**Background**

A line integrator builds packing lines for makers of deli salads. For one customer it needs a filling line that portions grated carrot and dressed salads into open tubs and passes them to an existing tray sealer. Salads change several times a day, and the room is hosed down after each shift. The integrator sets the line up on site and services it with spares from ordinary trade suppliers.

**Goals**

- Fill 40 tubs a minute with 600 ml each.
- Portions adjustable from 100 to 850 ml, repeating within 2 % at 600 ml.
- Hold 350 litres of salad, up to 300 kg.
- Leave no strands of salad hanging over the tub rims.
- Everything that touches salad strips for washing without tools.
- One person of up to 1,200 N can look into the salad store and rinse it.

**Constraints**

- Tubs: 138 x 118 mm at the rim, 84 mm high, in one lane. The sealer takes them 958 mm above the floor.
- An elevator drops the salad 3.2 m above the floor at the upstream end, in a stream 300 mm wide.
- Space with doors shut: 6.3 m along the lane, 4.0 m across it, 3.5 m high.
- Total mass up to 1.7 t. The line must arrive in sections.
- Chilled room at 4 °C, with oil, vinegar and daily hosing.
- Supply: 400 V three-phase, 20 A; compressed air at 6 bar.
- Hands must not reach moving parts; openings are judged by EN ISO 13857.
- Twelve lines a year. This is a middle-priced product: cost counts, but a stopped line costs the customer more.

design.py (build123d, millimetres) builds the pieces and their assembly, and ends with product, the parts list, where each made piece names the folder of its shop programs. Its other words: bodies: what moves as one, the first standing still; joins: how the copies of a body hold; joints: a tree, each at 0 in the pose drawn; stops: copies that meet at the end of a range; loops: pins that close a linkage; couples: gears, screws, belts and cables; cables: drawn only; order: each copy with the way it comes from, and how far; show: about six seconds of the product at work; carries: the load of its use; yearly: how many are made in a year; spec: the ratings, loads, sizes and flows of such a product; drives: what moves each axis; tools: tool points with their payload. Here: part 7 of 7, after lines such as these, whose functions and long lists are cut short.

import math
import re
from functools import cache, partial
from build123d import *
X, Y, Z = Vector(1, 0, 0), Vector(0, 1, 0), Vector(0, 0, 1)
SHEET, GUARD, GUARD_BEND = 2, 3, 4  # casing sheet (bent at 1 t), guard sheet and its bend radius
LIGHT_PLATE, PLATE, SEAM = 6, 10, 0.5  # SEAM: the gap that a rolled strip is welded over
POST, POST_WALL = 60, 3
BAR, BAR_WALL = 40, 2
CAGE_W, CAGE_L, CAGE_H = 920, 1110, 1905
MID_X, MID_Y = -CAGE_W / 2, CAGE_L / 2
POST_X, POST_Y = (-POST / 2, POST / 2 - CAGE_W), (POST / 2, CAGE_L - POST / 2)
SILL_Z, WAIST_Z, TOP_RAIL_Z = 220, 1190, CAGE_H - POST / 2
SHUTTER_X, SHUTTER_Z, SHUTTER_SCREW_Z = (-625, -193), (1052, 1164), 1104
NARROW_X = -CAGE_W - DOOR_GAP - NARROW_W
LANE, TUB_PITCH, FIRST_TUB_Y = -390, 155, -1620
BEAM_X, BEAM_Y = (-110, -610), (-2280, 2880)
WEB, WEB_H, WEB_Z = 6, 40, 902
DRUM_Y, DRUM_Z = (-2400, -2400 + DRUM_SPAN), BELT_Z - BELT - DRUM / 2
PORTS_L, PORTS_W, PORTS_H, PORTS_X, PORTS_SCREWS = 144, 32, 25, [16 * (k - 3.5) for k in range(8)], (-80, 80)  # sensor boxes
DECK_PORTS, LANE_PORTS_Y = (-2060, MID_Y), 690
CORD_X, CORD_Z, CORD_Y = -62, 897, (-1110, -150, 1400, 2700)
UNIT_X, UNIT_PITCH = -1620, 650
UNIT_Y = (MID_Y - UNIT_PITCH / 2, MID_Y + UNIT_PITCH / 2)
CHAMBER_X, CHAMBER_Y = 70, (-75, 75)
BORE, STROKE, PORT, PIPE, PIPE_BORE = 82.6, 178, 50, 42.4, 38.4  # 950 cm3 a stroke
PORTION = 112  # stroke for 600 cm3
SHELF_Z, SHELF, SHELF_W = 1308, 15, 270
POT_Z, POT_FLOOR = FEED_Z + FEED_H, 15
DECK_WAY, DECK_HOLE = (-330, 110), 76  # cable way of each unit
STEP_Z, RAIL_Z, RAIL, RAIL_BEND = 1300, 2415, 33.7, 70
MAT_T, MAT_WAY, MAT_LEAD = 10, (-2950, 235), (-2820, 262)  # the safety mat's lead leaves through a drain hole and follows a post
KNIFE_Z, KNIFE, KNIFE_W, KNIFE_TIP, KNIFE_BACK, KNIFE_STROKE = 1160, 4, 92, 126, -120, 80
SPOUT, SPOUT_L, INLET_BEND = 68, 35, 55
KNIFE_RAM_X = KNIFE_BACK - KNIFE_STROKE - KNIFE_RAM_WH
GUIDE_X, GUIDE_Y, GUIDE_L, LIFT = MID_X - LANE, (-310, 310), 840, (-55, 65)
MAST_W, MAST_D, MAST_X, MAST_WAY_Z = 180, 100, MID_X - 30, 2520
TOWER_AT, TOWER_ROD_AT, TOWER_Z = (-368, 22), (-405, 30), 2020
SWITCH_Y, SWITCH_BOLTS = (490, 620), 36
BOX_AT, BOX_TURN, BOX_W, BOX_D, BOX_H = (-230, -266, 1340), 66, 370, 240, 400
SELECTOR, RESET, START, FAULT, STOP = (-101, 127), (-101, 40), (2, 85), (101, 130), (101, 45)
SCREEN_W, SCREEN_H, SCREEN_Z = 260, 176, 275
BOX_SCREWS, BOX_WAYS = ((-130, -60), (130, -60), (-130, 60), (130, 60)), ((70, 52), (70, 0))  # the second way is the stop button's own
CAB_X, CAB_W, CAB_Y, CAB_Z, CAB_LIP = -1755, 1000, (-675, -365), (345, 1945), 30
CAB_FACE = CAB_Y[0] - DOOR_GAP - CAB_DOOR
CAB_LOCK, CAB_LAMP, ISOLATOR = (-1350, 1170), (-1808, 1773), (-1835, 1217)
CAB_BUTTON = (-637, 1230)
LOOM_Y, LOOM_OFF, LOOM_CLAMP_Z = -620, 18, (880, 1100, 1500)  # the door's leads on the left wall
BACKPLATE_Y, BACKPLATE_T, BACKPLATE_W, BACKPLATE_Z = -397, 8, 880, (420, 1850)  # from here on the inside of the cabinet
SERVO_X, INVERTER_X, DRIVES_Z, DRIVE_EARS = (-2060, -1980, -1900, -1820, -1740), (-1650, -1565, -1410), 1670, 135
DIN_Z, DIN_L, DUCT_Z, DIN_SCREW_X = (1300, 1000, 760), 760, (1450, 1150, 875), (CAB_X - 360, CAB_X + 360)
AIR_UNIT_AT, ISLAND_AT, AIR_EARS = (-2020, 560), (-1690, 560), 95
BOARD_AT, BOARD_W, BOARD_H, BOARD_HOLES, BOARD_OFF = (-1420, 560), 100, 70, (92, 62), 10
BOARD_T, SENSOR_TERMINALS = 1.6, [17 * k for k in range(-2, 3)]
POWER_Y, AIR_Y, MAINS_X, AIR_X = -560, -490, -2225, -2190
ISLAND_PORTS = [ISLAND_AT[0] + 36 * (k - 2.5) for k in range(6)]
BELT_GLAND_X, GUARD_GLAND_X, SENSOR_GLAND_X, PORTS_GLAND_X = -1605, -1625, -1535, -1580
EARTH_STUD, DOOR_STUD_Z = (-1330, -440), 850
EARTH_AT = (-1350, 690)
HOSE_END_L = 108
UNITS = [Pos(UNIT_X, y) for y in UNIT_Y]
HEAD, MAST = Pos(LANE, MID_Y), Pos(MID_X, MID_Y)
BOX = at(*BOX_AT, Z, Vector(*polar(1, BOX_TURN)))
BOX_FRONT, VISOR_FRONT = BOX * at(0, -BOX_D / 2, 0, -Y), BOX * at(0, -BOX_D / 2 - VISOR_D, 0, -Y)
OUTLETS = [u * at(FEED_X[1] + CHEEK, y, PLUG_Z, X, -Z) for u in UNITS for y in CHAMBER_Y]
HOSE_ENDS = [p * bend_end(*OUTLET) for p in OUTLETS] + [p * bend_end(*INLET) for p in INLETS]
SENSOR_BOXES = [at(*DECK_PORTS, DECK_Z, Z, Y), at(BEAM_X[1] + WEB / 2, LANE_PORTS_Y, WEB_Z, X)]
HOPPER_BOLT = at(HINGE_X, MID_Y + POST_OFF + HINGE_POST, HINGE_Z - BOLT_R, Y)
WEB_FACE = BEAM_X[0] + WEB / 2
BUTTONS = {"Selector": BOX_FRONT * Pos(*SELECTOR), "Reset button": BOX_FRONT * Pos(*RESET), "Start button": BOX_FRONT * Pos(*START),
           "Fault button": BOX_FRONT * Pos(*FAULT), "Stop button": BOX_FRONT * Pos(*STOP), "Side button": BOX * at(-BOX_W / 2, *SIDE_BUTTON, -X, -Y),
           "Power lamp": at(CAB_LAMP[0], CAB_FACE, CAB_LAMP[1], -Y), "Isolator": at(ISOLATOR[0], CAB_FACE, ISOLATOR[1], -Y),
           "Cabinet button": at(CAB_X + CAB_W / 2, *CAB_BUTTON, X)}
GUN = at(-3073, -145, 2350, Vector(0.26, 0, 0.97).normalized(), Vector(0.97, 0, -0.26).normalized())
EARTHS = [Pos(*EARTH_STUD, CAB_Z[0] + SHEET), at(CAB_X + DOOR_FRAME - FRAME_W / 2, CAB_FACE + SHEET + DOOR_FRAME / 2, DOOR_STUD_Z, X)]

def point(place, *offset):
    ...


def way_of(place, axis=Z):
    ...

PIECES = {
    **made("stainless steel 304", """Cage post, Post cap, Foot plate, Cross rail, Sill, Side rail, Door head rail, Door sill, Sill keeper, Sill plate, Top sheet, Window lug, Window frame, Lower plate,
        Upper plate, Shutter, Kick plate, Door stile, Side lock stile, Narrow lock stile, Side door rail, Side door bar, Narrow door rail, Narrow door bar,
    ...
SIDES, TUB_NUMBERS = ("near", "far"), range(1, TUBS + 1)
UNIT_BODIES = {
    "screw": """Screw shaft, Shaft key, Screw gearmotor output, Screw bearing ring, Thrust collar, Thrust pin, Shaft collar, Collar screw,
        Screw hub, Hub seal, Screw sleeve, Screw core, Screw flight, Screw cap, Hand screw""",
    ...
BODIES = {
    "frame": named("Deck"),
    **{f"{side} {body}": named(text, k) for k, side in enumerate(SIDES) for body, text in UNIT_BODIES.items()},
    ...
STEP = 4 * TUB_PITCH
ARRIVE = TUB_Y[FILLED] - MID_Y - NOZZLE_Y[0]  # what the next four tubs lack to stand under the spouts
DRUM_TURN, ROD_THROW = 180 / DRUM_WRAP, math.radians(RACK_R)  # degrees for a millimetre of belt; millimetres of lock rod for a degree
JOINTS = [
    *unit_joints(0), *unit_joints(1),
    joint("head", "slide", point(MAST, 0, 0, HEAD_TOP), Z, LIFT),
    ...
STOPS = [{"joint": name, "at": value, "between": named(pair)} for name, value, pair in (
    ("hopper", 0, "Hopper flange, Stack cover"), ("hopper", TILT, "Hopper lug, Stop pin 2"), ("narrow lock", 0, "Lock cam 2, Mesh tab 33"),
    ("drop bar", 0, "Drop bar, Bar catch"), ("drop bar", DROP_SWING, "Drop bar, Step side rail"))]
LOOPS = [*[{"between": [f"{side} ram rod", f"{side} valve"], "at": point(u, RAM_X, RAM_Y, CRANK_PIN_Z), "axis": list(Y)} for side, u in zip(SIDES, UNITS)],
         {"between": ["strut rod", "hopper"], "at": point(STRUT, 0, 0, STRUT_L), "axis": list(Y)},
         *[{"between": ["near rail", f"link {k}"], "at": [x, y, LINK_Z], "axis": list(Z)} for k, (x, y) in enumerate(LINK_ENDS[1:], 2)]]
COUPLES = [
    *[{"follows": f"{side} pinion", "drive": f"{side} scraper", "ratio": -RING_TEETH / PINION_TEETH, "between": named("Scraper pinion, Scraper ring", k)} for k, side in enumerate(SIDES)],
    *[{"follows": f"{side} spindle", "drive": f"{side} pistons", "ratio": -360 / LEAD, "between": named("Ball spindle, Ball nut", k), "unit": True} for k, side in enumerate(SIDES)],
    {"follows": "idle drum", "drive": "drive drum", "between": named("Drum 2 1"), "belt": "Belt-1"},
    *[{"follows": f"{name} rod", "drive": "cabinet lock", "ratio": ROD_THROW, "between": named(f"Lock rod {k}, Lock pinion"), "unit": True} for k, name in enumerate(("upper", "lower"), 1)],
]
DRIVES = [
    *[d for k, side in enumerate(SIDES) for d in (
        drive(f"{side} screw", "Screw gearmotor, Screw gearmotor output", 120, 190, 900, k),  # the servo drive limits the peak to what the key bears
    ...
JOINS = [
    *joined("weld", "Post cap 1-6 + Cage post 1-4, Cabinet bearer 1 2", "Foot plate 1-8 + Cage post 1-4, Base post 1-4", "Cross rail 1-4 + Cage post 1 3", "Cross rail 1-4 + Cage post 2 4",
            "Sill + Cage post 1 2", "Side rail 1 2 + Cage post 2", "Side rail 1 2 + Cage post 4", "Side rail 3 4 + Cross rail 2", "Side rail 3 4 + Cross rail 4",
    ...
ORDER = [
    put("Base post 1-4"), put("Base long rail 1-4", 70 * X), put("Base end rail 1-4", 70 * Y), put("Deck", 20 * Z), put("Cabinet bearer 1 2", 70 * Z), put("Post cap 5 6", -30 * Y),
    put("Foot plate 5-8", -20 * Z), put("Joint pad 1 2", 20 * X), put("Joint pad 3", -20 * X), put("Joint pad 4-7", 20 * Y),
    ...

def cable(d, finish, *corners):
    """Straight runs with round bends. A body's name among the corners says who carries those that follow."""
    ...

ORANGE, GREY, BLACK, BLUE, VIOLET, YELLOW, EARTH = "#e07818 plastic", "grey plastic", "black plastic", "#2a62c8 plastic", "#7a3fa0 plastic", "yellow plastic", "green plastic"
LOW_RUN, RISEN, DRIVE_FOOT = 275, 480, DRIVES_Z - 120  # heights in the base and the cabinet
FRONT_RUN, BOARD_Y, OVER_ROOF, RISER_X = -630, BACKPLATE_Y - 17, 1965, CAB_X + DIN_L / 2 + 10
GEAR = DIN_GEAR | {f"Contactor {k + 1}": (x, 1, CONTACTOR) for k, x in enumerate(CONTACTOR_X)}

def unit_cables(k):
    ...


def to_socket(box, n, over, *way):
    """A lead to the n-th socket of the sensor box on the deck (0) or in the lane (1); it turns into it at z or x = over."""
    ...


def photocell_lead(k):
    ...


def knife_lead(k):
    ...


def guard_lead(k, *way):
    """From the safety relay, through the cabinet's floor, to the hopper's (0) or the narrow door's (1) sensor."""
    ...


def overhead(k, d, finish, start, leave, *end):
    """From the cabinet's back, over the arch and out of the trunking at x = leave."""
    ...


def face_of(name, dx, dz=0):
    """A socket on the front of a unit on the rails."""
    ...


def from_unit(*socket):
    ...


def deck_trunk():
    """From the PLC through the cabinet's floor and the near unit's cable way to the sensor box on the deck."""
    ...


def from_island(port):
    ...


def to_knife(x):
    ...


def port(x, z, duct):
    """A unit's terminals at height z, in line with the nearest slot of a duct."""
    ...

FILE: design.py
def top_of(name, dx=0, below=False):
    x, row, (_, high, _, _) = GEAR[name]
    return port(x + dx, DIN_Z[row] + (-high if below else high) / 2, row + below)


def foot_of(name, dx=0):
    return top_of(name, dx, True)


def wire(d, finish, deep, start, end):
    """Along the ducts, so far off the backplate; it changes from one to another beyond their right ends."""
    (x0, z0, a), (x1, z1, b), y = start, end, BACKPLATE_Y - deep
    change = [(RISER_X + deep / 2, y, DUCT_Z[k]) for k in (a, b) if a != b]
    turns = [(x0, y, DUCT_Z[a]), *change, (x1, y, DUCT_Z[b])] if change or x0 != x1 else []
    return cable(d, finish, (x0, y, z0), *turns, (x1, y, z1))


def down_to(deep, start, x, y, z):
    """From a unit on the rails, past the ducts' right ends, to one in the bottom row."""
    (x0, z0, duct), back, riser = start, BACKPLATE_Y - deep, RISER_X + deep / 2
    return cable(4, BLUE, (x0, back, z0), (x0, back, DUCT_Z[duct]), (riser, back, DUCT_Z[duct]), (riser, back, 610 + deep), (x, y, 610 + deep), (x, y, z))


def door_lead(d, dx, dy, x, face, z, *socket):
    """From the back of a unit on the cabinet's door, along the hinge at dx, dy in the clamps, to a unit on the rails."""
    hinge, back, (u, y, v) = CAB_X - CAB_W / 2 + SHEET + LOOM_OFF + dx, LOOM_Y + dy, face_of(*socket)
    return cable(d, BLACK, "cabinet door", (x, CAB_FACE + face, z), (x, back, z), (hinge, back, z), "frame", (hinge, back, v), (u, back, v), (u, y, v))


def hose(k, d=55, finish="#23408e rubber", aside=0):
    start, end = (Pos(0, aside) * HOSE_ENDS[n] * Pos(0, 0, HOSE_END_L) for n in (k, k + 4))
    sag = start.position * 0.66 + end.position * 0.34 - 125 * Z
    return {"d": d, "finish": finish, "through": [["frame", point(start), list(way_of(start))], ["frame", list(sag), list(Vector(*tuple(end.position - start.position)[:2]).normalized())],
                                                  ["head", point(end), list(-way_of(end))]]}


DRIVE_PORTS = [port(x, DRIVE_FOOT, 0) for x in SERVO_X + INVERTER_X]
(BOX_GLAND, STOP_GLAND), SWITCH_X = (point(BOX, *way, 0)[:2] for way in BOX_WAYS), POST_X[0] + 10
AIR_TERMINAL = BOARD_AT[0] + SENSOR_TERMINALS[-1]
NOTCH_X, NOTCH_Z, GUARD_WAY = sum(SHUTTER_X) / 2, WAIST_Z - POST / 2 - 18, (UNIT_X + DECK_WAY[0] + 24, UNIT_Y[0] + DECK_WAY[1] - 12)
# Supply rails
#   400 V 3~ 20 A: mains cable 5 x 2.5 mm2, terminals, isolator, breakers, two contactors in series, then the five servo drives and three inverters.
#   24 V 20 A: power supply, for PLC, safety relay, screen, tower, brakes, the drives' controls, valve island, hopper bolt, sensor boxes and the sensor board (fused 0.5 A).
#   230 V 1 A: one breaker, for the heater. Earth: terminals, backplate screw, the studs of cabinet and door, a core in each motor cable, and a lead along one hose to the head.
#   Air: 6 bar, service unit, valve island.
# Drivers and inputs
#   Screw servos (4.5 A, 13 A peak): drives 1 and 2. Piston servos (3.5 A, 10 A peak): drives 3 and 4. Lift servo (2 A): drive 5.
#   One orange hybrid cable each, 4 x 1.5 mm2 with pairs for the encoder and for the brake, which the drive switches.
#   Scraper motors (1.5 A): inverters 1 and 2. Belt motor (1.1 A) and its encoder: inverter 3. One grey screened cable each.
#   Valve rams and knife ram: valve island, two tubes each. Park switches, lower end switches and the air's pressure switch: sensor board, then PLC inputs.
#   The valve rams' four reed switches, the upper end switches and the hopper bolt (0.5 A, with its switch): sensor box on the deck, then PLC.
#   The pistons dose only with valves and knife reported open and four tubs seen; the bolt is drawn only with both scrapers parked.
#   Screen and buttons: PLC, by one grey cable. Tower and lamp: PLC outputs. Drives: the violet motion bus from the PLC.
#   Stop button (by a two-channel cable of its own), cord switch, door switches, the platform's mat and the sensors under the hopper and the narrow door: safety relay,
#   which drops both contactors, the dump valve and, by the yellow cable that also brings their 24 V, the drives' safe torque off.
# A cable of several cores, and the three phases in the ducts, are drawn as one line
CABLES = [
    *[hose(k) for k in range(4)], hose(0, 5, "#c8c060 plastic", -30), *unit_cables(0), *unit_cables(1),
    *[photocell_lead(k) for k in range(4)], knife_lead(0), knife_lead(1), deck_trunk(),
    to_socket(0, 4, 1200, point(HOPPER_BOLT, 0, 0, 70), point(HOPPER_BOLT, 0, 0, 115), (DECK_PORTS[0], MID_Y + 180, 1500), (DECK_PORTS[0], MID_Y + 180, 1200)),
    cable(4, BLACK, (AIR_TERMINAL, BOARD_Y, BOARD_AT[1] - 30), (AIR_TERMINAL, BOARD_Y, 450), (AIR_UNIT_AT[0] + 60, BOARD_Y, 450), (AIR_UNIT_AT[0] + 60, BOARD_Y, AIR_UNIT_AT[1] - 25)),
    cable(10, GREY, (INVERTER_X[2], POWER_Y, DRIVE_FOOT), (INVERTER_X[2], POWER_Y, 900), (BELT_GLAND_X, POWER_Y, 500), (BELT_GLAND_X, POWER_Y, LOW_RUN), (BELT_GLAND_X, 80, LOW_RUN),
          (-645, 80, LOW_RUN), (-645, 80, 840), (-645, -2260, 840), (-665, -2260, 700), (-665, DRUM_Y[0] + 45, 700)),
    guard_lead(0, (*GUARD_WAY, RISEN + 60), (*GUARD_WAY, 1100)), guard_lead(1, (NARROW_X + BAR, 60, LOW_RUN + 14)),
    cable(4, BLACK, face_of("Safety relay", -10, -20), (face_of("Safety relay", -10)[0], AIR_Y - 46, DIN_Z[0] - 20), (GUARD_GLAND_X, AIR_Y - 46, 500), (GUARD_GLAND_X, AIR_Y + 4, 410),
          (GUARD_GLAND_X, AIR_Y + 4, LOW_RUN + 28), (GUARD_GLAND_X, MAT_LEAD[1], LOW_RUN + 28), (*MAT_LEAD, LOW_RUN + 28), (*MAT_LEAD, STEP_Z - 50), (*MAT_WAY, STEP_Z - 50),
          (*MAT_WAY, STEP_Z + LIGHT_PLATE)),
    cable(12, BLACK, face_of("Terminals", -190), (face_of("Terminals", -190)[0], POWER_Y, DIN_Z[2]), (MAINS_X, POWER_Y, DIN_Z[2]), (MAINS_X, POWER_Y, 6), (MAINS_X, 1700, 6)),
    cable(12, BLUE, (AIR_UNIT_AT[0] - 80, BACKPLATE_Y - 98, AIR_UNIT_AT[1]), (AIR_X, AIR_Y, AIR_UNIT_AT[1]), (AIR_X, AIR_Y, 6), (AIR_X, 1700, 6)),
    cable(12, BLUE, (AIR_UNIT_AT[0] + 80, BACKPLATE_Y - 45, AIR_UNIT_AT[1]), (ISLAND_AT[0] - 110, BACKPLATE_Y - 45, ISLAND_AT[1])),
    overhead(0, 8, ORANGE, from_unit("Safety relay", -10), -60, (SWITCH_X, 60, OVER_ROOF), (SWITCH_X, 380, OVER_ROOF - 12), (SWITCH_X, 425, CAGE_H + 13), (SWITCH_X, SWITCH_Y[0] - 31, CAGE_H + 13)),
    overhead(1, 6, BLACK, from_unit("Safety relay", 10, -15), -140, (-140, 95, OVER_ROOF), (-140, 95, 865), (-150, CORD_Y[0] + 80, 865), (-150, CORD_Y[0], CORD_Z), (WEB_FACE - WEB, CORD_Y[0], CORD_Z)),
    overhead(2, 7, BLACK, from_unit("PLC", 25), -720, (-660, 180, OVER_ROOF), (-660, 180, 1000), (BEAM_X[1] + 45, 180, 1000), (BEAM_X[1] + 45, 180, 940), (BEAM_X[1] + 45, 480, 940),
             point(SENSOR_BOXES[1], -PORTS_L / 2 - 60, 0, 12), point(SENSOR_BOXES[1], -PORTS_L / 2, 0, 12)),
    overhead(3, 6, ORANGE, from_unit("PLC", -20), TOWER_AT[0], (*TOWER_AT, OVER_ROOF - 10), (*TOWER_AT, TOWER_Z - 14)),
    overhead(4, 12, ORANGE, lambda x, z: ((SERVO_X[4], -520, DRIVES_Z + 120), (SERVO_X[4], -520, z), (x, -520, z)), -560, (-560, 380, OVER_ROOF), (MID_X, 400, MAST_WAY_Z),
             (MID_X, MID_Y, MAST_WAY_Z), (MID_X, MID_Y, CAGE_H + 540)),
    overhead(5, 8, BLUE, from_island(ISLAND_PORTS[4]), -630, *to_knife(LANE + KNIFE_RAM_X - 18)),
    overhead(6, 8, BLUE, from_island(ISLAND_PORTS[5]), -690, *to_knife(LANE + KNIFE_RAM_X - 168)),
    overhead(7, 10, GREY, from_unit("PLC", -65), -660, (-790, 85, OVER_ROOF), (-790, 85, NOTCH_Z), (NOTCH_X, 85, NOTCH_Z), (NOTCH_X, -25, NOTCH_Z), (*BOX_GLAND, NOTCH_Z),
             (*BOX_GLAND, BOX_AT[2] + SCREEN_Z), point(BOX_FRONT, BOX_WAYS[0][0], SCREEN_Z, -48)),
    overhead(8, 6, ORANGE, from_unit("Safety relay", 10, 15), -750, (-815, 101, OVER_ROOF), (-815, 101, NOTCH_Z), (NOTCH_X + 16, 101, NOTCH_Z), (NOTCH_X + 16, -18, NOTCH_Z),
             (*STOP_GLAND, NOTCH_Z), (*STOP_GLAND, BOX_AT[2] + STOP[1]), point(BUTTONS["Stop button"], 0, 0, -75), point(BUTTONS["Stop button"], 0, 0, -41)),
    cable(6, ORANGE, (SWITCH_X, SWITCH_Y[0] + 31, CAGE_H + 13), (SWITCH_X, SWITCH_Y[1] - 31, CAGE_H + 13)),
    *[cable(4, GREY, point(p, 0, 0, -42), point(p, 0, 0, -75), (*BOX_GLAND, BOX_AT[2] + 60)) for name, p in list(BUTTONS.items())[:6] if name != "Stop button"],
    cable(4, BLACK, point(BUTTONS["Cabinet button"], 0, 0, -42), (face_of("PLC", 110)[0], *CAB_BUTTON), face_of("PLC", 110, -20)),
    door_lead(8, 0, -5, ISOLATOR[0] - 5, 42, ISOLATOR[1], "Terminals", 100), door_lead(8, 0, 5, ISOLATOR[0] + 5, 42, ISOLATOR[1], "Breakers", -80),
    door_lead(4, -8, 0, CAB_LAMP[0], 42, CAB_LAMP[1], "PLC", -110),
    cable(4, EARTH, "cabinet door", point(EARTHS[1], 0, 0, 16), point(EARTHS[1], 0, 0, 45), point(EARTHS[1], 45, 0, 45), "frame", point(EARTHS[1], 70, -120, 60),
          (face_of("Terminals", -170)[0], FRONT_RUN, DIN_Z[2] + 10), face_of("Terminals", -170, 10)),
    wire(4, BLACK, 26, top_of("Breakers", 80), top_of("Contactor 1")), wire(4, BLACK, 26, foot_of("Contactor 1"), foot_of("Contactor 2")),
    wire(4, BLACK, 26, top_of("Contactor 2"), DRIVE_PORTS[-1]), wire(4, BLACK, 26, top_of("Breakers", -30), foot_of("Power supply", 30)),
    wire(4, BLACK, 34, foot_of("Breakers"), top_of("Heater")),
    *[wire(4, finish, deep + 6 * (k % 2), a, b) for finish, deep in ((YELLOW, 10), (BLACK, 28), (VIOLET, 46)) for k, (a, b) in enumerate(zip(DRIVE_PORTS, DRIVE_PORTS[1:]))],
    wire(4, YELLOW, 16, top_of("Safety relay"), DRIVE_PORTS[-1]), wire(4, BLUE, 16, top_of("Power supply", -30), DRIVE_PORTS[0]),
    wire(4, VIOLET, 40, top_of("PLC", -70), DRIVE_PORTS[0]), wire(4, BLUE, 23, top_of("Power supply"), top_of("PLC", -110)),
    wire(4, BLUE, 32, foot_of("Power supply"), foot_of("Safety relay")), wire(4, BLUE, 23, top_of("PLC", 100), top_of("Safety relay")),
    *[wire(4, BLUE, 38 + 6 * k, foot_of("Safety relay"), top_of(f"Contactor {k + 1}")) for k in (0, 1)],
    down_to(56, foot_of("Power supply"), BOARD_AT[0] - 24, BOARD_Y, BOARD_AT[1] + BOARD_H / 2 - 3), down_to(50, foot_of("PLC", 20), BOARD_AT[0] + 14, BOARD_Y, BOARD_AT[1] + BOARD_H / 2 - 3),
    down_to(44, foot_of("PLC", 60), ISLAND_AT[0], BACKPLATE_Y - 44, ISLAND_AT[1] + 45), down_to(58, foot_of("Safety relay"), AIR_UNIT_AT[0] + 56, BACKPLATE_Y - 80, AIR_UNIT_AT[1] + 70),
    cable(4, EARTH, face_of("Terminals", 195), (face_of("Terminals", 195)[0], -480, DIN_Z[2]), (EARTH_STUD[0], -480, 560), (*EARTH_STUD, 440), (*EARTH_STUD, CAB_Z[0] + 20)),
    cable(4, EARTH, face_of("Terminals", 180), (face_of("Terminals", 180)[0], -500, DIN_Z[2]), (EARTH_AT[0], -500, EARTH_AT[1]), (EARTH_AT[0], BACKPLATE_Y - 5, EARTH_AT[1])),
    cable(3, "red plastic", (CORD_X, CORD_Y[0] + 65, CORD_Z), (CORD_X, CORD_Y[-1], CORD_Z)),
    cable(20, "#1c4f9c rubber", "wash gun", point(GUN), "frame", point(GUN, 0, 0, 150), (-2960, 20, 2430), (-2720, 20, 2100), (-2720, 20, 10), (-2720, 1700, 10)),
]


def stroke(seconds, belt=0, **moves):
    move = {f"{side} {name}" if name in UNIT_BODIES else name: to for name, to in moves.items() for side in SIDES}
    if belt:
        move |= {"drive drum": belt * DRUM_TURN} | {f"tub {k}": belt for k in TUB_NUMBERS}
    return {"move": move, "seconds": seconds}


def flow(start, end, opened, shut):
    return {"of": "water", "bar": 2.5, "in": start, "out": end, "open": {"near valve": opened}, "shut": {"near valve": shut}, "bore": PIPE_BORE - 0.4}


INTAKE, CHAMBER = (point(UNITS[0], CHAMBER_X, CHAMBER_Y[0], z) for z in (POT_Z - 20, SHELF_Z - 40))
product = {
    "name": "Twin screw-and-piston doser with guarded filling head and tub conveyor",
    "yearly": 12,
    "pieces": PIECES,
    "bodies": BODIES,
    "joins": JOINS,
    "joints": JOINTS,
    "stops": STOPS,
    "loops": LOOPS,
    "couples": COUPLES,
    "drives": DRIVES,
    "tools": [{"on": "Knife bed-1", "at": point(HEAD, 0, 0, KNIFE_Z - 10 - SPOUT_L), "payload_kg": 3.6}],
    "cables": CABLES,
    "order": ORDER,
    "show": [stroke(0.7, belt=ARRIVE, scraper=50), stroke(0.6, head=LIFT[0], valve=90, scraper=90), stroke(0.3, knife=KNIFE_STROKE),
             stroke(1.2, pistons=PORTION, head=0, scraper=170), stroke(0.3, knife=0), stroke(0.5, head=LIFT[1], valve=0, scraper=205),
             stroke(2, pistons=0, screw=1440, scraper=340, belt=ARRIVE + STEP), stroke(0.4, head=0, scraper=360)],
    "carries": [{"on": ["Step deck-1"], "newtons": 1200}, {"on": ["Hopper flange-1"], "newtons": 3000}],
    "spec": {"grams": 1330000, "volts": 400, "watts": 9000,
             "loads": [{"in": "Dosing cylinder-1", "bar": 2.5}], "hot": {"Heater-1": 80},
             "work": [{"drive": "near ram rod", "by": "fluid", "out": "near valve", "travel": 90, "newtons": 17000, "rated": 2820}],
             "flows": [flow(INTAKE, CHAMBER, 0, 90), flow(CHAMBER, point(OUTLETS[0], 0, 0, 20), 90, 0)]},
}
